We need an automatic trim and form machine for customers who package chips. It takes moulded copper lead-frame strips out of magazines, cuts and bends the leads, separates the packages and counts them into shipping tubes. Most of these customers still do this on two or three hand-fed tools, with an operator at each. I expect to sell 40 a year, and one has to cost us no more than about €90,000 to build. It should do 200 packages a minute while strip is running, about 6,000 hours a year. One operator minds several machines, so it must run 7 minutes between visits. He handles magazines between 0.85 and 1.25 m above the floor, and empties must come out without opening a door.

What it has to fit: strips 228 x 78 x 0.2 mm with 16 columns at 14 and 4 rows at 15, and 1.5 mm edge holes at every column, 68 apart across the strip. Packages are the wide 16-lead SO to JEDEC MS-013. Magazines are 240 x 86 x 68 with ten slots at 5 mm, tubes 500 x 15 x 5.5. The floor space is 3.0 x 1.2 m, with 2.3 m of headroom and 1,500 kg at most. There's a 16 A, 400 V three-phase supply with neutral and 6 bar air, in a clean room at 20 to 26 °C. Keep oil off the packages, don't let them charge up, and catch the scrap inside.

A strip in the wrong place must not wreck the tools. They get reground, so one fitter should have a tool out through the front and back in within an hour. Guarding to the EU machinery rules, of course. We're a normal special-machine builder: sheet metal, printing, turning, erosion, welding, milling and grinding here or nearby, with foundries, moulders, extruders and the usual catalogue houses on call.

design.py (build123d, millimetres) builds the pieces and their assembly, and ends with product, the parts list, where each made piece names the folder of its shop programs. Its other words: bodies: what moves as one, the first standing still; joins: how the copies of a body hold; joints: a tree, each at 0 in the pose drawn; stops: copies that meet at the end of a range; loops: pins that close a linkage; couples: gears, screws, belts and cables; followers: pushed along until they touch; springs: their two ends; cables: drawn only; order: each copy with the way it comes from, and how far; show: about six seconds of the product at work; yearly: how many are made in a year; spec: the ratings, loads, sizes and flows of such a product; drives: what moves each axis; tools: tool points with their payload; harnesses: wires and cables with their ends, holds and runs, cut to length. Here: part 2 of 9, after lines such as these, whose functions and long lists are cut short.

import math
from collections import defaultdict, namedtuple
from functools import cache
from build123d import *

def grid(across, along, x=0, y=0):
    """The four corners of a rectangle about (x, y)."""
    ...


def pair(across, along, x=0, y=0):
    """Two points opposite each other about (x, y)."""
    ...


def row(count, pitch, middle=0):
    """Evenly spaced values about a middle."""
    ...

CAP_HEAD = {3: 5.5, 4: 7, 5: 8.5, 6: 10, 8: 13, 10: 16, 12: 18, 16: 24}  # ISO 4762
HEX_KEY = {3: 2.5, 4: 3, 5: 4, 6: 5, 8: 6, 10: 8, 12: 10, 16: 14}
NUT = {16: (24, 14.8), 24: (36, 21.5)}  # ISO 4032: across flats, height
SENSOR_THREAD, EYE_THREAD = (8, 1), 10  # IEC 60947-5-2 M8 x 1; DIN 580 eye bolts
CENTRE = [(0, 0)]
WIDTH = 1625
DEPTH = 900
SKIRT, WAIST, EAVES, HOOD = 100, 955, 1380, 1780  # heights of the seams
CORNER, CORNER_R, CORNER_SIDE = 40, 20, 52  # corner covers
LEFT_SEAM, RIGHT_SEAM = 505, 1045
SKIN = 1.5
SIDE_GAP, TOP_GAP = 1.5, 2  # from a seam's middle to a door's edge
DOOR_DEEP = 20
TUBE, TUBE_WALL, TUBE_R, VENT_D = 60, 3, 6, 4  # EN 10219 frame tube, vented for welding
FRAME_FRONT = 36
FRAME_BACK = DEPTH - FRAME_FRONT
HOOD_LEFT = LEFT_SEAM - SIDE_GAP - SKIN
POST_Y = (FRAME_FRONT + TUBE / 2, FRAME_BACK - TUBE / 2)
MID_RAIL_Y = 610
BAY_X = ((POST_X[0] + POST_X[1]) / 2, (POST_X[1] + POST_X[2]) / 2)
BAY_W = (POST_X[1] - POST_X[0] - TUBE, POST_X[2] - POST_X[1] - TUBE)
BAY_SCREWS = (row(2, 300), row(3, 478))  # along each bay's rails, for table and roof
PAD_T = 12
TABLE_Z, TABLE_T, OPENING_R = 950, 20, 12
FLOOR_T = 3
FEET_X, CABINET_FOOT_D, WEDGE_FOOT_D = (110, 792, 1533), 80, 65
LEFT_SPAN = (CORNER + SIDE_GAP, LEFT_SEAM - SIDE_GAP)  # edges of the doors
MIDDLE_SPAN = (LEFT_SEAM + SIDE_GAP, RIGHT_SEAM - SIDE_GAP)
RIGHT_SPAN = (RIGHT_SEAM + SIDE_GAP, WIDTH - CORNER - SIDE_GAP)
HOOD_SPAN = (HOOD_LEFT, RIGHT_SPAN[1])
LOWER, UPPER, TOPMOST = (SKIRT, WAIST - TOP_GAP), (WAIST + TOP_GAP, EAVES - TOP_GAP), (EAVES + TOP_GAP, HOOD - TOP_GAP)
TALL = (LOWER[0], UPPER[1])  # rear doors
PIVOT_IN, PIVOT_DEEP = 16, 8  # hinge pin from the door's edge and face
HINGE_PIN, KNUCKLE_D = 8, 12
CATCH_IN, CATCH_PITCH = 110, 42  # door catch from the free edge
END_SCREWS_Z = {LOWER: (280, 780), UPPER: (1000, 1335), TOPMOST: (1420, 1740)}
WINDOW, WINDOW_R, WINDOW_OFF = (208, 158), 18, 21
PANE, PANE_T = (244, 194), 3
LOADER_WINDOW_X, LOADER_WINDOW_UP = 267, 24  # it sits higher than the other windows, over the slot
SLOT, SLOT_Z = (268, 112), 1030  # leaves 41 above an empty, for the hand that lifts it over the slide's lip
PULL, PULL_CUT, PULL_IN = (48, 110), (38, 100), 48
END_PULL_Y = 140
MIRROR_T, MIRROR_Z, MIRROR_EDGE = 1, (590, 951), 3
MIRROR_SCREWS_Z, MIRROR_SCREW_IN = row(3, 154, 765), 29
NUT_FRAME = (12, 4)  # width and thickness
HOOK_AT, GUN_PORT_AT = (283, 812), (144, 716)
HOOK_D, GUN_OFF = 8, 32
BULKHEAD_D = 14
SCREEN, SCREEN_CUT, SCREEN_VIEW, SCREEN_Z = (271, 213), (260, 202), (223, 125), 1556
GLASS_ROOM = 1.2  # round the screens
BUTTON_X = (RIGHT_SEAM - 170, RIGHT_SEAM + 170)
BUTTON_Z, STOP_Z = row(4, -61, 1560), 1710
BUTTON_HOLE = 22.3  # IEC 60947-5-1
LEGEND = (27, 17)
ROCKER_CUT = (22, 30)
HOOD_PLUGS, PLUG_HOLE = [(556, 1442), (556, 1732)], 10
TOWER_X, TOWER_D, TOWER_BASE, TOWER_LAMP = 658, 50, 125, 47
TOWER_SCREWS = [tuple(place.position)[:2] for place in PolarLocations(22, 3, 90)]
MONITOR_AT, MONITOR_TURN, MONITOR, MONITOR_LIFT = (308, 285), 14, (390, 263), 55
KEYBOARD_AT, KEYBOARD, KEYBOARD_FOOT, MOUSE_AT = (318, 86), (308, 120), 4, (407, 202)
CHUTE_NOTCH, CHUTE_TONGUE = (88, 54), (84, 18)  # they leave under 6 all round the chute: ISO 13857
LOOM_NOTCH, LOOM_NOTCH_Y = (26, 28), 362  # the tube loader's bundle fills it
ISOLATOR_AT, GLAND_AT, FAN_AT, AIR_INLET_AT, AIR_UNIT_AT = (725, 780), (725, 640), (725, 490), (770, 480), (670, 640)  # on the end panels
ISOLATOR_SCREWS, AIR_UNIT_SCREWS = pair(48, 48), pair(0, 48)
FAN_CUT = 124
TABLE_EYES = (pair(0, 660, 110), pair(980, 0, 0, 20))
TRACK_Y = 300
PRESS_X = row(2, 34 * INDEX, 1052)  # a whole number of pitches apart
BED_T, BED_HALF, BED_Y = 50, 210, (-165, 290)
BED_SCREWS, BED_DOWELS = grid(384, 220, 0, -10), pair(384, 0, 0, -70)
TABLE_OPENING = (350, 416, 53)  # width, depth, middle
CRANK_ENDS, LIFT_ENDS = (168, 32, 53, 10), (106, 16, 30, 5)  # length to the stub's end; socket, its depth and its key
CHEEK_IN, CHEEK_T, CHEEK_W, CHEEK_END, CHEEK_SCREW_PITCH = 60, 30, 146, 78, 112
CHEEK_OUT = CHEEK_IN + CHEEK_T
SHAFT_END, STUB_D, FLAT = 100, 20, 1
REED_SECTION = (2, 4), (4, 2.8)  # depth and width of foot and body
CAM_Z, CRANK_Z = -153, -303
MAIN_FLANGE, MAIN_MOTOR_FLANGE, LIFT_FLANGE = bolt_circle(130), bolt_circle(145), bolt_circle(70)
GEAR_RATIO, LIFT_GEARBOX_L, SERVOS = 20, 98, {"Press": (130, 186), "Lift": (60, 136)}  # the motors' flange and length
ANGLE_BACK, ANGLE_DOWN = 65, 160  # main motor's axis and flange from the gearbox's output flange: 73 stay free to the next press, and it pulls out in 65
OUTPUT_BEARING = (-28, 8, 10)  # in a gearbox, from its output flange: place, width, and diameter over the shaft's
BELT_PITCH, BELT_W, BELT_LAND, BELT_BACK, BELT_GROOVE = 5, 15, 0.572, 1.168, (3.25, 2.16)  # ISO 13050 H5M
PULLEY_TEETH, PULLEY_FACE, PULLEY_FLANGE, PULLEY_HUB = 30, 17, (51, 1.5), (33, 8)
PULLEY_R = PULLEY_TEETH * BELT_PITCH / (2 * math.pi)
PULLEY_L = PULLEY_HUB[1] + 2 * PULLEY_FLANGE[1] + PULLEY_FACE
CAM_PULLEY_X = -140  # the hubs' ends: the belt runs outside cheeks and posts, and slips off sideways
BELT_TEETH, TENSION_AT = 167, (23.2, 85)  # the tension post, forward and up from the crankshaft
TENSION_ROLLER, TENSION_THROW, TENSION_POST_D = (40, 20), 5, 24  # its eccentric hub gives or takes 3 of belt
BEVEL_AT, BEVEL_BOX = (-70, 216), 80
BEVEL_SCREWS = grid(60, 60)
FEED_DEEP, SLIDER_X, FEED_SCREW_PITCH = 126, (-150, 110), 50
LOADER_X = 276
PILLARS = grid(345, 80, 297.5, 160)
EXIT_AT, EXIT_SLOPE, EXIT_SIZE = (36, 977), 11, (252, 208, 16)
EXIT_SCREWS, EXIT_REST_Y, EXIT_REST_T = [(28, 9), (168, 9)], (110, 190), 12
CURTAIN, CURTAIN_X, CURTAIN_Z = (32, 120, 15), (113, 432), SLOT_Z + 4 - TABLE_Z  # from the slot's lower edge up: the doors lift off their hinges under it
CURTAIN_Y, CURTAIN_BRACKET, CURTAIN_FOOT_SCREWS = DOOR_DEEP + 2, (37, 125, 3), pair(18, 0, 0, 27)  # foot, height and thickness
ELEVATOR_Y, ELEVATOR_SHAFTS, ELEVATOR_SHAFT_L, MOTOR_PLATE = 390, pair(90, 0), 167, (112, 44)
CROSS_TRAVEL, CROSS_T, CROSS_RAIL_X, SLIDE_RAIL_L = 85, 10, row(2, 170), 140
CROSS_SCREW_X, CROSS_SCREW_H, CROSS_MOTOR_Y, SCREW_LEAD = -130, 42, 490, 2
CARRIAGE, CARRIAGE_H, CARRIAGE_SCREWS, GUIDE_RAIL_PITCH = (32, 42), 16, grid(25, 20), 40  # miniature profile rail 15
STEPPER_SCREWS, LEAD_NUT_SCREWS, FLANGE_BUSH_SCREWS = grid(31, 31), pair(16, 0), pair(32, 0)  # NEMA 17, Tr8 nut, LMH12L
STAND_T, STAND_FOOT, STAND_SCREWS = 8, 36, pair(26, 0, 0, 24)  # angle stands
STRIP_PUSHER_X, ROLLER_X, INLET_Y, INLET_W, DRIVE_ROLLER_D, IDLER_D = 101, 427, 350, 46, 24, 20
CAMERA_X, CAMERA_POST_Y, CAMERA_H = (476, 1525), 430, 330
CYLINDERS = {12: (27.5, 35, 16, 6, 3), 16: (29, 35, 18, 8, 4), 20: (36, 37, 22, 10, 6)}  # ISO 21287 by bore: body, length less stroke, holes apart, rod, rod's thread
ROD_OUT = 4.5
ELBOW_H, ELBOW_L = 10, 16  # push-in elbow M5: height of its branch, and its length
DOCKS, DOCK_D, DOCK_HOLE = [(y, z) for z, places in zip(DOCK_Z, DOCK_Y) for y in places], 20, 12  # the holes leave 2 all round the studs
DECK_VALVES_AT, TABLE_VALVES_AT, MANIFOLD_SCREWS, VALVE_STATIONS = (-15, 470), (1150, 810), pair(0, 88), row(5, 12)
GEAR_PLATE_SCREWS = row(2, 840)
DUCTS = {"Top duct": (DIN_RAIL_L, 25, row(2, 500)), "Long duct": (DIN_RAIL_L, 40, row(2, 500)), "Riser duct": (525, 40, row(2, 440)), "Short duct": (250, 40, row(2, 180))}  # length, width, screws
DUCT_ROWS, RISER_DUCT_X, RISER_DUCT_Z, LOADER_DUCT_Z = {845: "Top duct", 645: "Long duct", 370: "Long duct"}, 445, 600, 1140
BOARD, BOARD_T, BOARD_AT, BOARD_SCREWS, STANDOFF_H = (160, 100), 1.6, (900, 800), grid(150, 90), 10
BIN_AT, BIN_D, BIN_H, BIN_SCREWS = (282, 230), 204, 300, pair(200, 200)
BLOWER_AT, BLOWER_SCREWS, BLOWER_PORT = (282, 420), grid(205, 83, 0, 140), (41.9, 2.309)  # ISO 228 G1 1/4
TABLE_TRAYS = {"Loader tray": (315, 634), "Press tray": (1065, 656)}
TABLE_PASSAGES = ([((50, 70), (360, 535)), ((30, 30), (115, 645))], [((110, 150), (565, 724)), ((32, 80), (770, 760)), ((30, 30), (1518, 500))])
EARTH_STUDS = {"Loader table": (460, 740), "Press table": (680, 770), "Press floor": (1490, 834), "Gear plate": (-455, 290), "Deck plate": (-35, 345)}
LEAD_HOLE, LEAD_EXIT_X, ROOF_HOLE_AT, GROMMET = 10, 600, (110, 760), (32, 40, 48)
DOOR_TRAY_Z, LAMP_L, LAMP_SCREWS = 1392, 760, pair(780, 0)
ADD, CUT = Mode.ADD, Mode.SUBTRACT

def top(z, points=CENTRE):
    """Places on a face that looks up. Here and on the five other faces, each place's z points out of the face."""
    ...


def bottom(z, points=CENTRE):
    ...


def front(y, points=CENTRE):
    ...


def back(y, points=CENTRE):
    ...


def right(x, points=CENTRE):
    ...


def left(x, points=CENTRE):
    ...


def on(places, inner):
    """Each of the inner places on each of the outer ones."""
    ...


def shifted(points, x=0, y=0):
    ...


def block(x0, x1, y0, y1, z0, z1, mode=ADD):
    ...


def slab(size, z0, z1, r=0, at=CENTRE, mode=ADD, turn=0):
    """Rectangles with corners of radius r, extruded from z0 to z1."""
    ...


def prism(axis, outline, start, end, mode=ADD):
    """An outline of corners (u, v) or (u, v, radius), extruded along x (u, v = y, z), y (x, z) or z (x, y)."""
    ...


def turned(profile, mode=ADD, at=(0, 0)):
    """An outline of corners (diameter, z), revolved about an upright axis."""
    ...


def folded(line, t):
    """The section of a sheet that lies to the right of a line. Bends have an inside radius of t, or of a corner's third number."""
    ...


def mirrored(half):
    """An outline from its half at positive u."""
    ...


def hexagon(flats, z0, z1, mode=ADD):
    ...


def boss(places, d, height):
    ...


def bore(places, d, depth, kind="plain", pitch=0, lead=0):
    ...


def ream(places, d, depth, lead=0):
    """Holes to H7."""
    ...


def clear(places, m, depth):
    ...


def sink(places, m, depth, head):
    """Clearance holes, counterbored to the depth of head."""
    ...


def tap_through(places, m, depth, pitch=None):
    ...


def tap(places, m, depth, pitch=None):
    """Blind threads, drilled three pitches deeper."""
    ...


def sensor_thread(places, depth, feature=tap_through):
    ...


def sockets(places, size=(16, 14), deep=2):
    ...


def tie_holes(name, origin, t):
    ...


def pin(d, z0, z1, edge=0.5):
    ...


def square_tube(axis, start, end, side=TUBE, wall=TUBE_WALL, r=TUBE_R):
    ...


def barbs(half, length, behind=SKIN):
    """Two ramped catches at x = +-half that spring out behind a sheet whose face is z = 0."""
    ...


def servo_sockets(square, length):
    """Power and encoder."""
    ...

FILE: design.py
def make_servo_motor(square, length, holes, m, flange, spigot, shaft):
    corner = square - 2 * (holes[-1][0] - m)
    with BuildPart() as motor:
        slab((square, square), 22 - length, 0)
        chamfer(motor.edges().filter_by(Axis.Z), 0.06 * square)
        slab((corner, corner), -length, -flange, 0.9 * m, grid(square, square), CUT)  # room for the screws
        slab((0.7 * square, 0.7 * square), -length, 22 - length, 6)  # encoder cover
        boss(top(0), *spigot)
        boss(bottom(-flange, holes), CAP_HEAD[m], m)  # the heads of the screws into its gearbox
        boss(on(servo_sockets(square, length), bottom(0)), 10 + 0.1 * square, 0.15 * square)
        bore(top(spigot[1]), shaft + 0.2, 0.75 * length)
    return motor.part


def make_motor_shaft(d, inside, hub, hub_length):
    with BuildPart() as shaft:
        turned([(0, -inside), (d, -inside), (d, 8), (hub, 8), (hub, 8 + hub_length), (0, 8 + hub_length)])
    return shaft.part


def output_bearing_seat(shaft):
    z, width, over = OUTPUT_BEARING
    bore(bottom(z - 0.1), shaft + over + 0.2, width + 0.2)


def make_press_gearbox():
    seat = front(-ANGLE_DOWN, [(0, -ANGLE_BACK)])
    with BuildPart() as case:
        slab((115, 115), -10, 0, 8)
        turned([(0, -ANGLE_BACK - 55), (110, -ANGLE_BACK - 55), (110, 12), (0, 12)])  # bevel stage
        for d, length in ((76, ANGLE_DOWN), (110, ANGLE_DOWN - 64)):  # neck and planetary stage
            boss(back(-ANGLE_DOWN, [(0, -ANGLE_BACK)]), d, length)
        block(-65, 65, -ANGLE_DOWN, 26 - ANGLE_DOWN, -ANGLE_BACK - 65, 65 - ANGLE_BACK)
        clear(top(0, MAIN_FLANGE), 8, 10)
        bore(seat, 110, 7)
        bore(seat, 42.4, ANGLE_DOWN + 16.2)
        bore(top(12), 32.2, ANGLE_BACK - 6)
        output_bearing_seat(CRANK_ENDS[1])
    return case.part


def make_lift_gearbox():
    with BuildPart() as case:
        slab((60, 60), -6, 0, 4)
        slab((60, 60), -LIFT_GEARBOX_L, -80, 4)
        turned([(0, -LIFT_GEARBOX_L), (59, -LIFT_GEARBOX_L), (59, 0), (50, 0), (50, 7), (0, 7)])
        clear(top(0, LIFT_FLANGE), 5, 6)
        turned([(0, -LIFT_GEARBOX_L), (50, -LIFT_GEARBOX_L), (50, -91), (25.4, -91), (25.4, -56.8), (16.2, -56.8), (16.2, 7), (0, 7)], CUT)
        output_bearing_seat(LIFT_ENDS[1])
    return case.part


def make_keyed_shaft(d, inside, outside, key):
    z, width, over = OUTPUT_BEARING
    with BuildPart() as shaft:
        pin(d, -inside, outside)
        boss(top(z), d + over, width)
        block(-key / 2, key / 2, 0, d / 2 + 0.3 * key, 0.35 * outside, outside - 3)  # DIN 6885 key
    return shaft.part


def make_bevel_gearbox():
    with BuildPart() as case:
        slab((BEVEL_BOX, BEVEL_BOX), -BEVEL_BOX, 0, 5)
        bore(top(0, BEVEL_SCREWS), 6, 14)
        for mouth in (top(0), left(-BEVEL_BOX / 2, [(0, -BEVEL_BOX / 2)])):
            bore(mouth, STUB_D + 0.1, BEVEL_BOX / 2 - 10.3)
            bore(on(mouth, top(-7.9)), 30.2, 8.2)  # bearing seat
    return case.part


def bevel_input_length():
    return BEVEL_AT[0] - BEVEL_BOX / 2 - CAM_PULLEY_X + PULLEY_L


def make_bevel_shaft(outside):
    with BuildPart() as shaft:
        pin(STUB_D, 10.5 - BEVEL_BOX / 2, outside, 0.2)
        boss(top(-16), 30, 8)
        block(-STUB_D, STUB_D, STUB_D / 2 - FLAT, STUB_D, outside - 32, outside, CUT)
    return shaft.part


def make_cam_pulley(turn=0):
    (hub, hub_l), (flange, flange_t), tip = PULLEY_HUB, PULLEY_FLANGE, PULLEY_R - BELT_LAND
    with BuildPart() as pulley:
        with BuildSketch(Plane.XY.offset(hub_l + flange_t)):
            Circle(tip)
            with PolarLocations(tip, PULLEY_TEETH, 90 + turn):
                Rectangle(2 * BELT_GROOVE[1], BELT_GROOVE[0], mode=CUT)
        extrude(amount=PULLEY_FACE)
        boss(top(0), hub, hub_l)
        boss(top(hub_l) + top(hub_l + flange_t + PULLEY_FACE), flange, flange_t)
        bore(bottom(0), STUB_D, PULLEY_L)
        bore(pulley_screw(), 5, hub / 2)
    return pulley.part


def pulley_screw():
    return back(PULLEY_HUB[0] / 2, [(0, PULLEY_HUB[1] / 2)])


def belt_wheels():
    """Middle and pitch radius of cam shaft's, bevel box's and crankshaft's pulley, and of the roller on the belt's back, seen from the left."""
    pulleys = [Vector(0, CAM_Z - CRANK_Z), Vector(-BEVEL_AT[1], -BED_T - BEVEL_BOX / 2 - CRANK_Z), Vector(0, 0)]
    return [(at, PULLEY_R) for at in pulleys] + [(Vector(TENSION_AT) - Vector(0, TENSION_THROW), -TENSION_ROLLER[0] / 2 - BELT_BACK)]


def belt_spans():
    """Heading and length of the span that leaves each wheel."""
    wheels, spans = belt_wheels(), []
    for (a, first), (b, second) in zip(wheels, wheels[1:] + wheels[:1]):
        lean = math.asin((second - first) / (b - a).length)
        spans.append((math.atan2((b - a).Y, (b - a).X) - lean, (b - a).length * math.cos(lean)))
    return spans


def crank_pulley_turn():
    """Brings its grooves under the belt's teeth."""
    return -math.degrees(sum(length for _, length in belt_spans()[:2]) % BELT_PITCH / PULLEY_R)


def make_timing_belt():
    wheels, spans = belt_wheels(), belt_spans()
    wraps = [(spans[k][0] - spans[k - 1][0]) * r % (2 * math.pi * abs(r)) for k, (_, r) in enumerate(wheels)]

    def point(k, s, inward):
        """At the distance s from where the belt runs onto wheel k."""
        (at, r), (_, length) = wheels[k], spans[k]
        if s > wraps[k] + length:
            return point((k + 1) % len(wheels), s - wraps[k] - length, inward)
        heading = spans[k - 1][0] + min(s, wraps[k]) / r
        return at + Vector(max(s - wraps[k], 0), inward - r).rotate(Axis.Z, math.degrees(heading))

    land, crest, groove = BELT_LAND - 0.03, BELT_LAND + 0.9 * BELT_GROOVE[1], BELT_GROOVE[0]
    tooth = [(-0.46 * groove, land), (-0.28 * groove, crest), (0.28 * groove, crest), (0.46 * groove, land)]
    first = -spans[-1][0] * PULLEY_R % BELT_PITCH + BELT_PITCH
    backs = [[point(k, share * wrap, -BELT_BACK) for share in (0, 0.5, 1)] for k, wrap in enumerate(wraps)]
    with BuildPart() as belt:
        with BuildSketch(Plane.XY.offset(PULLEY_HUB[1] + PULLEY_FLANGE[1] + (PULLEY_FACE - BELT_W) / 2)):
            with BuildLine():
                for k, arc in enumerate(backs):
                    Line(backs[k - 1][-1], arc[0])
                    ThreePointArc(*arc)
            make_face()
            Polygon(*[point(0, first + k * BELT_PITCH + s, inward) for k in range(BELT_TEETH) for s, inward in tooth], align=None, mode=CUT)
        extrude(amount=BELT_W)
    return belt.part


def make_tension_roller():
    """Its captive screw lies at the origin, off the roller's middle."""
    d, width = TENSION_ROLLER
    with BuildPart() as roller:
        turned([(0, 0), (28, 0), (28, 1), (d, 1), (d, width - 1), (28, width - 1), (28, width), (0, width)], at=(0, -TENSION_THROW))
        pin(8, -13, 1)
        hexagon(HEX_KEY[8], width - 5, width, CUT)
    return roller.part


def make_stepper_motor(shaft):
    with BuildPart() as motor:
        slab((42.3, 42.3), -48, 0)
        chamfer(motor.edges().filter_by(Axis.Z), 4.5)
        boss(top(0), 22, 2)
        turned([(0, -36.1), (24.2, -36.1), (24.2, -11.9), (shaft + 0.1, -11.9), (shaft + 0.1, 2), (0, 2)], CUT)
        bore(top(0, STEPPER_SCREWS), 3, 4.5)
        block(-8, 8, -22, -15, -46, -39, CUT)  # socket
    return motor.part


def make_stepper_shaft():
    with BuildPart() as shaft:
        turned([(0, -36), (24, -36), (24, -12), (5, -12), (5, 24), (0, 24)])
        block(-3, 3, 2, 3, 9, 24, CUT)
    return shaft.part


def make_lead_screw():
    with BuildPart() as screw:
        turned([(0, -36), (24, -36), (24, -12), (8, -12), (8, 199), (6, 200), (0, 200)])
    return screw.part


def make_lead_nut():
    with BuildPart() as nut:
        turned([(8.1, -10), (10.2, -10), (10.2, 0), (22, 0), (22, 3.5), (10.2, 3.5), (10.2, 5), (8.1, 5)])
        bore(top(3.5, LEAD_NUT_SCREWS), 3.5, 3.5)
    return nut.part


def make_flanged_ball_bush():
    with BuildPart() as bush:
        turned([(12, -51), (21, -51), (21, 0), (42, 0), (42, 6), (12, 6)])
        slab((42, 27), -51, 6, mode=Mode.INTERSECT)
        sink(top(6, FLANGE_BUSH_SCREWS), 4, 6, 4)
    return bush.part


def guide_rail_holes(length, x=0, y=0):
    return [(x, v) for v in row((length - 12) // GUIDE_RAIL_PITCH + 1, GUIDE_RAIL_PITCH, y)]


def guide_rail_stops(travel, x=0, y=0):
    """Two dowels beside a profile rail, which its carriage meets."""
    return pair(0, travel + CARRIAGE[1] + 4, x - 12, y)


def home_sensor_at(x, y, way):
    """Beside a profile rail, under the leading end of a carriage that has come home to (x, y) along way."""
    return [(x + 12.5, y + way * (CARRIAGE[1] / 2 - 4))]


def make_guide_rail(length):
    with BuildPart() as rail:
        prism("y", mirrored([(7.5, 0), (7.5, 5.5), (6.3, 6.3), (6.3, 7.7), (7.5, 8.5), (7.5, 10)]), -length / 2, length / 2)
        sink(top(10, guide_rail_holes(length)), 3, 10, 4.5)
    return rail.part


def make_carriage():
    with BuildPart() as carriage:
        slab(CARRIAGE, 4, CARRIAGE_H)
        prism("y", mirrored([(7.55, 0), (7.55, 5.53), (6.35, 6.33), (6.35, 7.67), (7.55, 8.47), (7.55, 10.05)]), -CARRIAGE[1], CARRIAGE[1], CUT)
        bore(top(CARRIAGE_H, CARRIAGE_SCREWS), 3, 5)
    return carriage.part


def cylinder_length(size, stroke):
    return CYLINDERS[size][1] + stroke


def cylinder_screws(size, x=0, y=0):
    """Two of the four fixing holes, across the corners."""
    return pair(CYLINDERS[size][2], CYLINDERS[size][2], x, y)


def cylinder_holes(size, stroke):
    corners = grid(CYLINDERS[size][2], CYLINDERS[size][2])
    return top(0, corners) + bottom(-cylinder_length(size, stroke), corners)


def cylinder_ports(size, stroke):
    return front(-CYLINDERS[size][0] / 2, [(0, -6), (0, 6 - cylinder_length(size, stroke))])


def make_cylinder(size, stroke):
    """The front face lies on z = 0; the ports face -y."""
    side, rod, length = CYLINDERS[size][0], CYLINDERS[size][3], cylinder_length(size, stroke)
    with BuildPart() as body:
        slab((side, side), -length, 0, 0.1 * side)
        for deep, wide in REED_SECTION:  # undercut grooves for reed switches
            slab((deep, wide), -length, 0, at=pair(side - 6 + deep, 0), mode=CUT)
            slab((wide, deep), -length, 0, at=[(0, (side - 6 + deep) / 2)], mode=CUT)
        turned([(0, -23 - stroke), (size, -23 - stroke), (size, -15), (rod + 0.1, -15), (rod + 0.1, 0), (0, 0)], CUT)
        bore(cylinder_holes(size, stroke), 4, 8)
        bore(cylinder_ports(size, stroke), 5, 4.5)
    return body.part


def make_cylinder_rod(size, stroke):
    d, m = CYLINDERS[size][3:]
    with BuildPart() as rod:
        turned([(0, -23 - stroke), (size - 0.1, -23 - stroke), (size - 0.1, -15 - stroke), (d, -15 - stroke), (d, ROD_OUT), (0, ROD_OUT)])
        bore(top(ROD_OUT), m, 10)
    return rod.part


def make_reed_switch():
    """Slides into a cylinder's groove, where its own screw clamps it; its lead leaves square to it, near z = 0."""
    with BuildPart() as switch:
        for deep, wide in REED_SECTION:
            block(-2, deep - 2.1, 0.05 - wide / 2, wide / 2 - 0.05, -22, 0)
        bore(right(2, [(0, -19)]), 2, 0.5)  # clamping screw
    return switch.part


def make_air_fitting():
    with BuildPart() as fitting:
        hexagon(8, 0, 5)
        turned([(0, -4), (5, -4), (5, 0), (7.8, 0), (7.8, 13), (6, 13), (6, 14.5), (8, 14.5), (8, 16), (0, 16)])
        turned([(0, -4), (2, -4), (2, 4), (4, 4), (4, 16), (0, 16)], CUT)
    return fitting.part


def elbow_mouth():
    return front(-ELBOW_L, [(0, ELBOW_H)])


def make_air_elbow():
    with BuildPart() as elbow:
        hexagon(9, 0, 4)
        turned([(0, -4), (5, -4), (5, 0), (8.8, 0), (8.8, ELBOW_H + 5), (0, ELBOW_H + 5)])
        boss(front(0, [(0, ELBOW_H)]), 8, ELBOW_L)
        bore(elbow_mouth(), 4, 11)
        bore(elbow_mouth(), 2, ELBOW_L)
        bore(bottom(-4), 2.5, ELBOW_H + 6)
    return elbow.part


def make_valve_manifold():
    with BuildPart() as manifold:
        slab((50, 100), 0, 22)
        slab((66, 10), 22, 52, 1, [(4, y) for y in VALVE_STATIONS])
        boss(top(52, [(-20, VALVE_STATIONS[0])]), 9, 16)  # the first station's pressure regulator
        clear(top(22, MANIFOLD_SCREWS), 4, 22)
        bore(valve_ports(), 4, 10)
        bore(manifold_ports(), 8, 14)
    return manifold.part


def valve_ports():
    return right(25, [(y, z) for y in VALVE_STATIONS for z in (6, 16)])


def manifold_ports():
    """Air in, air on to the next manifold, and the socket of the coils."""
    return left(-25, [(-38, 11)]) + front(-50, [(14, 11)]) + left(-25, [(38, 11)])


def make_hose(start, via, end, d, inside):
    """A tube pushed into two ports, led through the points between."""
    a0, a1, b1, b0 = [(port * Pos(0, 0, z)).position for port, z in ((start, -8), (start, 3), (end, 3), (end, -8))]
    spans = 1 + len(via) // 4
    with BuildPart() as hose:
        with BuildLine():
            lead, run, tail = Line(a0, a1), Spline(a1, *via, b1, tangents=[start.z_axis.direction, -end.z_axis.direction], tangent_scalars=[1, 1]), Line(b1, b0)
        with BuildSketch(Plane(a0, z_dir=a1 - a0)):
            Circle(d / 2)
            Circle(inside / 2, mode=CUT)
        sweep(path=[lead.edge()] + [run.edge().trim(k / spans, (k + 1) / spans) for k in range(spans)] + [tail.edge()])
    return hose.part


# ---------------------------------------------------------------- Main frame: MIG-welded tube, drilled for what it carries
def middle(span):
    return (span[0] + span[1]) / 2


def extent(span):
    return span[1] - span[0]


def frame_post(height, side, tiers):
    """A post with its origin on the floor. The panels of these tiers go on its left (-1) or right (1) face."""
    square_tube("z", SKIRT + PAD_T, height - SKIN)
    tap_through((right if side > 0 else left)(side * TUBE / 2, [(0, z) for tier in tiers for z in END_SCREWS_Z[tier]]), 5, TUBE_WALL)


def make_left_post():
    with BuildPart() as post:
        frame_post(EAVES, -1, (LOWER, UPPER))
        tap_through(right(TUBE / 2, [(0, LOADER_DUCT_Z + z) for z in DUCTS["Short duct"][2]]), 4, TUBE_WALL)
    return post.part


def make_middle_post():
    with BuildPart() as post:
        frame_post(HOOD, -1, (TOPMOST,))
    return post.part


def make_right_post():
    with BuildPart() as post:
        frame_post(HOOD, 1, (LOWER, UPPER, TOPMOST))
    return post.part


def frame_rail(bay, catches=(), feet=()):
    """A rail between two posts, about the middle of its bay."""
    square_tube("x", -BAY_W[bay] / 2, BAY_W[bay] / 2)
    if not feet:
        tap_through(top(TUBE / 2, [(x, 0) for x in BAY_SCREWS[bay]]), 6, TUBE_WALL)
    for x in catches:
        tap_through(front(-TUBE / 2, pair(CATCH_PITCH, 0, x - BAY_X[bay])) + back(TUBE / 2, pair(CATCH_PITCH, 0, x - BAY_X[bay])), 4, TUBE_WALL)
        bore(front(-TUBE / 2, [(x - BAY_X[bay], 0)]), LEAD_HOLE, TUBE)
    for x in feet:
        bore(bottom(-TUBE / 2, [(x - BAY_X[bay], 0)]), 20, TUBE_WALL)


def make_short_sill():
    with BuildPart() as rail:
        frame_rail(0, feet=FEET_X[:1])
    return rail.part


def make_long_sill():
    with BuildPart() as rail:
        frame_rail(1, feet=FEET_X[1:])
    return rail.part


def make_short_rail():
    with BuildPart() as rail:
        frame_rail(0, [LEFT_SPAN[1] - CATCH_IN])
    return rail.part


def make_long_rail():
    with BuildPart() as rail:
        frame_rail(1, [MIDDLE_SPAN[1] - CATCH_IN, RIGHT_SPAN[0] + CATCH_IN])
        bore(front(-TUBE / 2, [(LEAD_EXIT_X - BAY_X[1], 0)]), 16, TUBE)  # the catches' leads come out here
        tap_through(bottom(-TUBE / 2, LAMP_SCREWS), 4, TUBE_WALL)
    return rail.part


def make_ridge_rail():
    with BuildPart() as rail:
        frame_rail(1, [HOOD_SPAN[0] + CATCH_IN])
        tap_through(top(TUBE / 2, shifted(TOWER_SCREWS, TOWER_X - BAY_X[1])), 4, TUBE_WALL)
        bore(top(TUBE / 2, [(TOWER_X - BAY_X[1], 0)]), 12, TUBE)
    return rail.part


def make_mid_rail():
    with BuildPart() as rail:
        square_tube("x", -BAY_W[1] / 2, BAY_W[1] / 2)
        tap_through(top(TUBE / 2, [(x, 0) for x in GEAR_PLATE_SCREWS]), 6, TUBE_WALL)
    return rail.part


def make_cross_rail():
    with BuildPart() as rail:
        square_tube("y", 0, extent(POST_Y) - TUBE)
    return rail.part


def make_press_bearer():
    with BuildPart() as rail:
        square_tube("y", 0, MID_RAIL_Y - POST_Y[0] - TUBE)
    return rail.part


def make_foot_plate():
    with BuildPart() as plate:
        slab((56, 44), 0, PAD_T, 3)
        tap_through(top(PAD_T), 16, PAD_T)
    return plate.part


def make_levelling_foot(d, under):
    with BuildPart() as foot:
        turned([(0, 6), (d, 6), (d, 12), (d - 18, 21), (30, 30), (20, 33), (20, 42), (16, 42), (16, 144), (14, 145), (0, 145)])
        hexagon(24, 42, 52)
        hexagon(NUT[16][0], under - NUT[16][1], under)  # its lock nut, run up against the frame
    return foot.part


def make_foot_sole(d):
    with BuildPart() as sole:
        pin(d, 0, 6, 1)
    return sole.part


def bay_screws(bay):
    """Screws into a bay's front and rear rails, from the bay's middle."""
    return [(x, y - DEPTH / 2) for x in BAY_SCREWS[bay] for y in POST_Y]


def in_bay(bay, points):
    return shifted(points, -BAY_X[bay], -DEPTH / 2)


def bay_plate(bay, t):
    """A plate that lies on a bay's rails, with its top on z = 0."""
    slab((BAY_W[bay] - 4, FRAME_BACK - FRAME_FRONT), -t, 0, 3)


def make_loader_floor():
    with BuildPart() as floor:
        bay_plate(0, FLOOR_T)
        tap_through(top(0, in_bay(0, shifted(BIN_SCREWS, *BIN_AT) + shifted(BLOWER_SCREWS, *BLOWER_AT))), 6, FLOOR_T)
    return floor.part


def make_press_floor():
    with BuildPart() as floor:
        bay_plate(1, FLOOR_T)
        clear(top(0, [(x, MID_RAIL_Y - DEPTH / 2) for x in GEAR_PLATE_SCREWS]), 6, FLOOR_T)
        tap_through(top(0, in_bay(1, [EARTH_STUDS["Press floor"]])), 6, FLOOR_T)
    return floor.part


def loader_stands():
    """Where the angle stands sit on the loader's table; each foot points along its own +y."""
    return {
        "Motor stand": Pos(LOADER_X + CROSS_SCREW_X, CROSS_MOTOR_Y) * Rot(0, 0, 180),
        "Strip pusher stand": Pos(STRIP_PUSHER_X, TRACK_Y) * Rot(0, 0, 90),
        "Inlet stand": Pos(ROLLER_X, INLET_Y),
        "Camera post": Pos(CAMERA_X[0], CAMERA_POST_Y),
    }


def exit_rests():
    return [(x, 0) for x in row(2, EXIT_SIZE[0] + EXIT_REST_T, LOADER_X)]


def table_openings(bay):
    """Size and middle of each opening: for the elevator or the presses, and for cables and hoses."""
    drives = [(TABLE_OPENING[:2], (x, TRACK_Y + TABLE_OPENING[2])) for x in PRESS_X] if bay else [((124, CROSS_TRAVEL + 64), (LOADER_X, ELEVATOR_Y - CROSS_TRAVEL / 2 - 12))]
    return [(size, in_bay(bay, [at])[0]) for size, at in drives + TABLE_PASSAGES[bay]]


def table_plate(bay, name):
    origin, tray = top(0, in_bay(bay, CENTRE)), f"{name} tray"
    bay_plate(bay, TABLE_T)
    for size, at in table_openings(bay):
        slab(size, -TABLE_T, 0, OPENING_R, [at], CUT)
    clear(top(0, bay_screws(bay)), 6, TABLE_T)
    tap_through(top(0, TABLE_EYES[bay]), EYE_THREAD, TABLE_T)
    tap_through(on(origin, top(0, [EARTH_STUDS[f"{name} table"], *shifted(tray_feet(tray), *TABLE_TRAYS[tray])])), 6, TABLE_T)
    tie_holes(f"{name} table", origin, TABLE_T)


def make_loader_table():
    rails_y, origin = ELEVATOR_Y - CROSS_TRAVEL / 2, top(0, in_bay(0, CENTRE))
    with BuildPart() as table:
        table_plate(0, "Loader")
        sensor_thread(on(origin, top(0, home_sensor_at(LOADER_X + CROSS_RAIL_X[1], ELEVATOR_Y, 1))), TABLE_T)
        for x in CROSS_RAIL_X:
            tap(on(origin, top(0, guide_rail_holes(SLIDE_RAIL_L, LOADER_X + x, rails_y))), 3, 8)
        ream(on(origin, top(0, guide_rail_stops(CROSS_TRAVEL, LOADER_X + CROSS_RAIL_X[0], rails_y))), 4, 8)
        for name, stand in loader_stands().items():
            (clear if name == "Motor stand" else tap_through)(on(origin, on([stand], top(0, STAND_SCREWS))), 5, TABLE_T)
        tap_through(on(origin, top(0, PILLARS)), 8, TABLE_T)
        tap_through(on(origin, top(0, [point for x in CURTAIN_X for point in shifted(CURTAIN_FOOT_SCREWS, x, CURTAIN_Y)])), 5, TABLE_T)
        clear(on(origin, top(0, [(x, y) for x, _ in exit_rests() for y in EXIT_REST_Y])), 5, TABLE_T)
    return table.part


def make_press_table():
    origin = top(0, in_bay(1, CENTRE))
    with BuildPart() as table:
        table_plate(1, "Press")
        for x in PRESS_X:
            tap_through(on(origin, top(0, shifted(BED_SCREWS, x, TRACK_Y))), 10, TABLE_T)
            ream(on(origin, top(0, shifted(BED_DOWELS, x, TRACK_Y))), 8, TABLE_T)
        tap_through(on(origin, top(0, shifted(STAND_SCREWS, CAMERA_X[1], CAMERA_POST_Y))), 5, TABLE_T)
        tap(on(origin, top(0, shifted(MANIFOLD_SCREWS, *TABLE_VALVES_AT))), 4, 10)
        tap(on(origin, top(0, shifted(BOARD_SCREWS, *BOARD_AT))), 3, 8)
    return table.part


# ---------------------------------------------------------------- Doors and panels; the outer face lies on z = 0, and y is up
def door_pan(span, tier):
    """A sheet with four edges folded back and relieved corners."""
    width, height = extent(span), extent(tier)
    for axis, across, along in (("y", width, height), ("x", height, width)):
        section = folded([(-across / 2, -DOOR_DEEP), (-across / 2, 0), (across / 2, 0), (across / 2, -DOOR_DEEP)], SKIN)
        prism(axis, section, 2 * SKIN - along / 2, along / 2 - 2 * SKIN)


def cut_out(size, at, r=0):
    slab(size, -SKIN, 0, r, [at], CUT)


def window_opening(x, up=0):
    cut_out(WINDOW, (x, up), WINDOW_R)


def pull_x(span):
    return extent(span) / 2 - PULL_IN


def on_door(span, tier, points):
    return shifted(points, -middle(span), -middle(tier))


def mirror_screws(span):
    return [(x, z - middle(LOWER)) for x in row(2, extent(span) - 2 * MIRROR_SCREW_IN) for z in MIRROR_SCREWS_Z]


def lower_door(span, side):
    door_pan(span, LOWER)
    cut_out(PULL_CUT, (side * pull_x(span), 0))
    clear(top(0, mirror_screws(span)), 4, SKIN)


def nut_frame(span):
    """Spot-welded inside a lower door, it takes the mirror panel's screws in six lugs; its legs pass inside the hinge."""
    (wide, t), screws = NUT_FRAME, mirror_screws(span)
    (x, high), (_, low), half = max(screws), min(screws), wide / 2
    prism("z", mirrored([(x - wide, low - half), (x - wide, high + half), (x - 2 * wide, high + half, 3), (x - 2 * wide, low + half, 3)]), 0, t)
    slab((2 * wide, wide), 0, t, 3, [(u - math.copysign(half, u), v) for u, v in screws])
    tap_through(top(t, screws), 4, t)


def make_nut_frame():
    with BuildPart() as frame:
        nut_frame(MIDDLE_SPAN)
    return frame.part


def make_left_nut_frame():
    with BuildPart() as frame:
        nut_frame(LEFT_SPAN)
    return frame.part


def air_gun_holes(z, t):
    clear(top(z, on_door(LEFT_SPAN, LOWER, [HOOK_AT])), 5, t)
    bore(top(z, on_door(LEFT_SPAN, LOWER, [GUN_PORT_AT])), BULKHEAD_D + 0.5, t)


def make_lower_left_door():
    with BuildPart() as door:
        lower_door(LEFT_SPAN, 1)
        air_gun_holes(0, SKIN)
    return door.part


def make_lower_middle_door():
    with BuildPart() as door:
        lower_door(MIDDLE_SPAN, 1)
    return door.part


def make_lower_right_door():
    with BuildPart() as door:
        lower_door(RIGHT_SPAN, -1)
    return door.part


def mirror_sheet(span):
    slab((extent(span) - 2 * MIRROR_EDGE, extent(MIRROR_Z)), 0, MIRROR_T, 1, [(0, middle(MIRROR_Z) - middle(LOWER))])
    clear(top(MIRROR_T, mirror_screws(span)), 4, MIRROR_T)


def make_left_mirror_panel():
    with BuildPart() as panel:
        mirror_sheet(LEFT_SPAN)
        air_gun_holes(MIRROR_T, MIRROR_T)
    return panel.part


def make_mirror_panel():
    with BuildPart() as panel:
        mirror_sheet(MIDDLE_SPAN)
    return panel.part


def make_loader_door():
    x = LOADER_WINDOW_X - middle(LEFT_SPAN)
    with BuildPart() as door:
        door_pan(LEFT_SPAN, UPPER)
        window_opening(x, LOADER_WINDOW_UP)
        cut_out(SLOT, (x, SLOT_Z - middle(UPPER)), WINDOW_R)
        cut_out(PULL_CUT, (pull_x(LEFT_SPAN), 0))
    return door.part


def make_press_door():
    """Serves the right bay upside down."""
    with BuildPart() as door:
        door_pan(MIDDLE_SPAN, UPPER)
        window_opening(WINDOW_OFF)
        cut_out(PULL_CUT, (pull_x(MIDDLE_SPAN), 0))
    return door.part


def make_hood_door():
    screen, rocker = on_door(HOOD_SPAN, TOPMOST, [(RIGHT_SEAM, SCREEN_Z), (BUTTON_X[0], STOP_Z)])
    with BuildPart() as door:
        door_pan(HOOD_SPAN, TOPMOST)
        cut_out(SCREEN_CUT, screen)
        cut_out(ROCKER_CUT, rocker)
        bore(top(0, on_door(HOOD_SPAN, TOPMOST, [(x, z) for x in BUTTON_X for z in BUTTON_Z] + [(BUTTON_X[1], STOP_Z)])), BUTTON_HOLE, SKIN)
        bore(top(0, on_door(HOOD_SPAN, TOPMOST, HOOD_PLUGS)), PLUG_HOLE, SKIN)
    return door.part

def make_rear_hood_door():
    with BuildPart() as door:
        door_pan(HOOD_SPAN, TOPMOST)
        cut_out(PULL_CUT, (pull_x(HOOD_SPAN), 0))
    return door.part


def make_rear_loader_door():
    with BuildPart() as door:
        door_pan(LEFT_SPAN, TALL)
        cut_out(PULL_CUT, (pull_x(LEFT_SPAN), 0))
    return door.part


def make_rear_door():
    with BuildPart() as door:
        door_pan(MIDDLE_SPAN, TALL)
        cut_out(PULL_CUT, (pull_x(MIDDLE_SPAN), 0))
        cut_out((FAN_CUT, FAN_CUT), (0, 0))
    return door.part


def corner_cover(height, hand):
    """The cabinet's corner lies at the origin, on the floor; the cover runs along +y and along x to the given hand."""
    section = folded([(CORNER, DOOR_DEEP), (CORNER, 0), (0, 0, CORNER_R - SKIN), (0, CORNER_SIDE)], SKIN)
    prism("z", [(hand * corner[0], *corner[1:]) for corner in section], SKIRT, height - SKIN)


def make_front_left_cover():
    with BuildPart() as cover:
        corner_cover(EAVES, 1)
    return cover.part


def make_rear_left_cover():
    with BuildPart() as cover:
        corner_cover(EAVES, -1)
    return cover.part


def make_front_right_cover():
    with BuildPart() as cover:
        corner_cover(HOOD, -1)
    return cover.part


def make_rear_right_cover():
    with BuildPart() as cover:
        corner_cover(HOOD, 1)
    return cover.part


def end_screws(tier):
    return [(x, z - middle(tier)) for x in row(2, extent(POST_Y)) for z in END_SCREWS_Z[tier]]


def on_end(side, tier, at):
    """A point (y, z) on the left (-1) or right (1) end panel, as seen from outside."""
    return side * (at[0] - DEPTH / 2), at[1] - middle(tier)


def end_panel(tier, edge=CORNER_SIDE + 2 * SIDE_GAP):
    slab((DEPTH - 2 * edge, extent(tier)), -SKIN, 0, 2)
    clear(top(0, end_screws(tier)), 5, SKIN)


def make_lower_left_panel():
    with BuildPart() as panel:
        end_panel(LOWER)
        bore(top(0, [on_end(-1, LOWER, AIR_INLET_AT)]), BULKHEAD_D + 0.5, SKIN)
        clear(top(0, shifted(AIR_UNIT_SCREWS, *on_end(-1, LOWER, AIR_UNIT_AT))), 5, SKIN)
    return panel.part


def make_upper_left_panel():
    with BuildPart() as panel:
        end_panel(UPPER)
        window_opening(0)
        cut_out(PULL_CUT, (DEPTH / 2 - END_PULL_Y, 0))
    return panel.part


def make_lower_right_panel():
    isolator = on_end(1, LOWER, ISOLATOR_AT)
    with BuildPart() as panel:
        end_panel(LOWER)
        bore(top(0, [isolator]), 12, SKIN)
        clear(top(0, shifted(ISOLATOR_SCREWS, *isolator)), 4, SKIN)
        bore(top(0, [on_end(1, LOWER, GLAND_AT)]), 25.5, SKIN)
        cut_out((FAN_CUT, FAN_CUT), on_end(1, LOWER, FAN_AT))
        slab((CHUTE_TONGUE[0], 2 * CHUTE_TONGUE[1]), -SKIN, 0, 2, [on_end(1, LOWER, (TRACK_Y, LOWER[1]))])
        bore(top(0, [on_end(1, LOWER, at) for at in DOCKS]), DOCK_D + 8, SKIN)
    return panel.part


def make_upper_right_panel():
    with BuildPart() as panel:
        end_panel(UPPER)
        window_opening(0)
        for (width, high), y in ((CHUTE_NOTCH, TRACK_Y), (LOOM_NOTCH, LOOM_NOTCH_Y)):
            cut_out((width, 2 * high), on_end(1, UPPER, (y, UPPER[0])), 4)
    return panel.part


def make_hood_right_panel():
    with BuildPart() as panel:
        end_panel(TOPMOST)
    return panel.part


def make_hood_left_panel():
    with BuildPart() as panel:
        end_panel(TOPMOST, DOOR_DEEP + TOP_GAP)
    return panel.part


def roof(bay, outer, inner):
    """A sheet from the cabinet's rounded end at x = outer to x = inner, cut back over the doors."""
    end, cover, other = outer - BAY_X[bay], outer + math.copysign(CORNER, inner - outer) - BAY_X[bay], inner - BAY_X[bay]
    edge, notch = DEPTH / 2, DEPTH / 2 - DOOR_DEEP - TOP_GAP
    prism("z", [(end, -edge, CORNER_R), (cover, -edge), (cover, -notch), (other, -notch), (other, notch), (cover, notch), (cover, edge), (end, edge, CORNER_R)], -SKIN, 0)
    clear(top(0, bay_screws(bay)), 6, SKIN)


def make_loader_roof():
    with BuildPart() as sheet:
        roof(0, 0, HOOD_LEFT)
        bore(top(0, in_bay(0, [ROOF_HOLE_AT])), GROMMET[1], SKIN)  # for the monitor's leads
    return sheet.part


def make_hood_roof():
    tower = top(0, in_bay(1, [(TOWER_X, POST_Y[0])]))
    with BuildPart() as sheet:
        roof(1, WIDTH, HOOD_LEFT)
        bore(tower, 12, SKIN)
        clear(on(tower, top(0, TOWER_SCREWS)), 4, SKIN)
    return sheet.part


def make_window_pane():
    """Bonded to the sheet's inside, so that a blow from within presses it home."""
    with BuildPart() as pane:
        slab(PANE, -PANE_T, 0, 6)
    return pane.part


# ---------------------------------------------------------------- Door furniture and controls
def make_hinge(hand):
    """The frame's half: its cranked arm reaches round the door's folded edge, which meets it at 90 degrees."""
    wall, stop = FRAME_FRONT - PIVOT_DEEP, DOOR_DEEP - PIVOT_DEEP
    with BuildPart() as hinge:
        prism("z", [(hand * x, y) for x, y in [(0, -5.5), (20, -5.5), (20, wall), (stop, wall), (stop, 5.5), (0, 5.5)]], -12, 0)
        block(-8 * hand, 20 * hand, wall - 5, wall, -22, 10)  # welding pad
        turned([(0, -12), (11, -12), (11, 0), (HINGE_PIN, 0), (HINGE_PIN, 11), (HINGE_PIN - 1, 12), (0, 12)])
    return hinge.part


def make_hinge_knuckle():
    with BuildPart() as knuckle:
        prism("z", mirrored([(10, SKIN - PIVOT_DEEP), (10, SKIN - PIVOT_DEEP + 2), (KNUCKLE_D / 2, SKIN - PIVOT_DEEP + 2), (KNUCKLE_D / 2, KNUCKLE_D / 2, 5)]), 0, 14)
        bore(top(14), HINGE_PIN + 0.1, 14)
    return knuckle.part


def make_door_catch():
    with BuildPart() as catch:
        slab((54, 16), 0, 3, 3)
        slab((30, 16), 3, FRAME_FRONT - SKIN, 2)
        clear(top(3, pair(CATCH_PITCH, 0)), 4, 3)
    return catch.part


def make_door_pull_rim():
    with BuildPart() as rim:
        slab(PULL, 0, 3, 5)
        chamfer(rim.edges().group_by(Axis.Z)[-1], 1.5)
        slab((26, 84), 0, 3, 3, [(-3, 0)], CUT)
    return rim.part


def make_door_pull_cup():
    with BuildPart() as cup:
        slab((PULL_CUT[0] - 0.4, PULL_CUT[1] - 0.4), -17, 0, 2)
        barbs(PULL_CUT[0] / 2 - 0.2, 24)
        slab((PULL_CUT[0] - 3, PULL_CUT[1] - 3), -15.5, 0, 2, mode=CUT)
    return cup.part


def make_plain_door_pull():
    with BuildPart() as pull:
        add([make_door_pull_cup(), make_door_pull_rim()])
    return pull.part


def touch_panel_sockets():
    return front((1 - SCREEN_CUT[1]) / 2, [(x, -26) for x in row(4, 43)])


def make_touch_panel():
    with BuildPart() as housing:
        slab(SCREEN, 0, 6, 8)
        chamfer(housing.edges().group_by(Axis.Z)[-1], 2)
        slab((SCREEN_CUT[0] - 1, SCREEN_CUT[1] - 1), -40, 0)
        slab(SCREEN_VIEW, 4.5, 6, mode=CUT)
        bore(top(6, [(-102, 85)]), 5, 1)  # power lamp
        sockets(touch_panel_sockets())
        slab((8, 12), -16, -12, at=grid(SCREEN_CUT[0] - 1, 120), mode=CUT)  # for the clamps
    return housing.part


def make_touch_panel_screen():
    with BuildPart() as screen:
        slab([side - 2 * GLASS_ROOM for side in SCREEN_VIEW], 4.5, 5.7)
    return screen.part


def make_touch_panel_clamp():
    with BuildPart() as clamp:
        prism("y", [(-4, -16), (9, -16), (9, -SKIN), (4, -SKIN), (4, -12), (-4, -12)], -6, 6)
    return clamp.part


def make_button_barrel():
    with BuildPart() as barrel:
        turned([(0, -18), (22, -18), (22, 0), (29.5, 0), (29.5, 9), (26, 11), (22.8, 11), (22.8, 1), (0, 1)])
    return barrel.part


def make_button_cap():
    with BuildPart() as cap:
        boss(top(1), 22.6, 12)
        fillet(cap.edges().sort_by(Axis.Z)[-1], 1.5)
    return cap.part


def make_stop_mushroom():
    with BuildPart() as head:
        turned([(0, 1), (22.6, 1), (22.6, 20), (40, 22), (40, 36), (0, 36)])
        fillet(head.edges().filter_by(GeomType.CIRCLE).sort_by(Axis.Z)[-1], 6)
    return head.part


def make_ring_nut(d, flats):
    with BuildPart() as nut:
        hexagon(flats, -5, 0)
        bore(top(0), d, 5)
    return nut.part


def contact_terminals():
    return front(-19, grid(10, 7, 0, -26))


def make_contact_block():
    with BuildPart() as contacts:
        slab((30, 40), -18, -8, 2)
        boss(bottom(0), 29, 8)  # collar
        bore(top(0), 22, 16)
        slab((9.6, 38), -33, -18, at=pair(10, 0))
        bore(contact_terminals(), 3, 8)
    return contacts.part


def make_legend_plate():
    with BuildPart() as plate:
        boss(top(0), 29, 1)
        slab(LEGEND, 0, 1, 2, [(0, -25)])
        block(-7, 7, -20, 0, 0, 1)
        bore(top(1), BUTTON_HOLE, 1)
    return plate.part


def make_switch_legend():
    with BuildPart() as plate:
        slab(LEGEND, 0, 1, 2, [(0, -28)])
    return plate.part


def make_lamp_switch():
    with BuildPart() as switch:
        slab((29, 35), 0, 2.5, 2)
        slab((ROCKER_CUT[0] - 0.4, ROCKER_CUT[1] - 0.4), -20, 0)
        barbs(ROCKER_CUT[0] / 2 - 0.2, 10)
        slab((1.5, ROCKER_CUT[1]), -16, 0, at=pair(ROCKER_CUT[0] - 4, 0), mode=CUT)  # frees the catches
        prism("x", [(-12, 2.5), (12, 2.5), (12, 8), (0, 4.5), (-12, 3.5)], -9, 9)
    return switch.part


def make_hole_plug():
    with BuildPart() as plug:
        turned([(0, 2), (9, 1.7), (13, 0.6), (13, 0), (9.8, 0), (9.8, -1.55), (10.8, -1.55), (9, -7), (8, -7), (8, 0), (0, 0)])
        block(-1, 1, -6, 6, -7, 0, CUT)
    return plug.part


def make_tower_base():
    with BuildPart() as base:
        turned([(0, 0), (56, 0), (56, 5), (28, 5), (26, 38), (20, 40), (20, 72), (TOWER_D - 6, 76), (TOWER_D, 80), (TOWER_D, TOWER_BASE), (0, TOWER_BASE)])
        boss(right(-17, [(0, 25)]), 16, 34)  # folding knuckle
        clear(top(5, TOWER_SCREWS), 4, 5)
        bore(bottom(0), 10, 70)
    return base.part


def make_tower_lamp(edge):
    with BuildPart() as lamp:
        boss(top(0), TOWER_D, TOWER_LAMP)
        fillet(lamp.edges().sort_by(Axis.Z)[-1], edge)
    return lamp.part


def monitor_sockets():
    return back(42, [(-100, MONITOR_LIFT + 50), (-60, MONITOR_LIFT + 50)])


def make_monitor():
    width, height = MONITOR
    with BuildPart() as case:
        prism("y", mirrored([(width / 2, MONITOR_LIFT, 5), (width / 2, MONITOR_LIFT + height, 5)]), 0, 18)
        prism("y", mirrored([(140, MONITOR_LIFT + 25, 20), (140, MONITOR_LIFT + height - 45, 20)]), 18, 42)
        block(14 - width / 2, width / 2 - 14, 0, 2, MONITOR_LIFT + 20, MONITOR_LIFT + height - 16, CUT)
        prism("y", mirrored([(100, MONITOR_LIFT - 4, 6), (100, MONITOR_LIFT + 20, 6)]), -8, 0)  # control bar
        slab((26, 22), 8, 130, 6, [(0, 50)])
        slab((190, 120), 0, 8, 40, [(0, 50)])
        sockets(monitor_sockets(), (24, 17))
    return case.part


def make_monitor_screen():
    half = MONITOR[0] / 2 - 14 - GLASS_ROOM
    with BuildPart() as screen:
        block(-half, half, 1, 2, MONITOR_LIFT + 20 + GLASS_ROOM, MONITOR_LIFT + MONITOR[1] - 16 - GLASS_ROOM)
    return screen.part


def make_keyboard():
    width, deep = KEYBOARD
    with BuildPart() as keyboard:
        prism("x", [(-deep / 2, 0), (deep / 2, 0), (deep / 2, 18, 3), (-deep / 2, 8, 3)], -width / 2, width / 2)
        for step, y in enumerate(row(5, 20)):
            slab((15, 15), 8, 15 + 2 * step, at=[(x, y) for x in row(15, 19)])
        boss(bottom(0, grid(width - 40, deep - 24)), 14, KEYBOARD_FOOT)
    return keyboard.part


def make_mouse():
    with BuildPart() as mouse:
        slab((58, 100), 0, 36, 27)
        fillet(mouse.edges().group_by(Axis.Z)[-1], 22)
    return mouse.part


def make_gun_hook():
    with BuildPart() as hook:
        turned([(0, 0), (16, 0), (16, 14), (HOOK_D, 18), (HOOK_D, 42), (13, 44), (13, 47), (11, 48), (0, 48)])
        tap(bottom(0), 5, 10)
    return hook.part


def make_air_gun():
    """Hangs by its eye, with the hook's axis at the origin."""
    with BuildPart() as gun:
        prism("z", [(-44, -28, 5), (-26, -12, 5), (8, -18, 8), (12, -60), (19, -136, 3), (-4, -138, 3), (-14, -62, 8), (-38, -54, 5)], -10, 10)
        prism("z", [(-38, -50), (-30, -54), (-48, -104, 30), (-80, -129), (-83, -124), (-55, -99, 26)], -5, 5)  # trigger
        boss(top(-4, [(0, -4)]), 28, 8)
        bore(top(10, [(0, -4)]), 16, 20)
        bore(on([gun_nozzle_place()], top(20)), 9, 20)
    return gun.part


def make_air_gun_nozzle():
    with BuildPart() as nozzle:
        turned([(2.5, 0), (9, 0), (9, 8), (5, 8), (5, 92), (7, 92), (7, 102), (2.5, 102)])
    return nozzle.part


def make_air_gun_coupler():
    with BuildPart() as coupler:
        turned([(5, 0), (15, 0), (15, 10), (22, 10), (22, 32), (18, 32), (18, 50), (13, 52), (13, 64), (8, 64), (8, 54), (5, 54)])
    return coupler.part


def make_bulkhead_elbow():
    with BuildPart() as elbow:
        hexagon(19, 0, 6)
        pin(BULKHEAD_D, -16, 28, 1)
        boss(front(0, [(0, 19)]), 13, 22)
        bore(front(-22, [(0, 19)]) + bottom(-16), 8, 10)
        bore(front(-22, [(0, 19)]), 5, 22)
        bore(bottom(-16), 6, 38)
    return elbow.part


def make_coiled_hose():
    """From the bulkhead elbow at the origin, it hangs in a U and rises to the gun's coupler."""
    coil, sag, centre, stand_off = 34, 62, Vector(106, -226), 44
    path = [Vector(-8, -50, 22), Vector(-26, -82, 32)]
    for k in range(1, 16):  # two stretched turns
        turn = math.radians(45 * k)
        path.append(Vector(22 + 1.4 * k - (coil + 16 - k) * math.cos(turn), -98 - 8 * k, stand_off + coil * math.sin(turn)))
    for k in range(81):  # ten close turns round the bottom
        turn, swing = math.radians(45 * k), math.radians(180 + 2.6 * k)
        reach = sag + coil * math.cos(turn)
        path.append(centre + Vector(reach * math.cos(swing), reach * math.sin(swing), stand_off + coil * math.sin(turn)))
    mouth = Pos(HOOK_AT[0] - GUN_PORT_AT[0], HOOK_AT[1] - GUN_PORT_AT[1], GUN_OFF) * gun_coupler_place()
    return make_hose(front(-22, [(0, 19)])[0], path + [Vector(176, -160, 60), Vector(158, -138, 42)], mouth * Pos(0, 0, 64), 8, 5)


def gun_nozzle_place():
    return Pos(-30, -21) * Rot(0, 0, 34) * Rot(-90, 0, 0)


def gun_coupler_place():
    return Pos(7.5, -137) * Rot(0, 0, 5) * Rot(90, 0, 0)


# ---------------------------------------------------------------- Press: an eccentric under the bed pulls four posts down
def cheek_screws():
    return grid(CHEEK_IN + CHEEK_OUT, CHEEK_SCREW_PITCH)


def pedestal_screws():
    return grid(CHEEK_SCREW_PITCH, CHEEK_IN + CHEEK_OUT)


def feed_screws(x):
    return pair(0, FEED_SCREW_PITCH, x, BEVEL_AT[1])
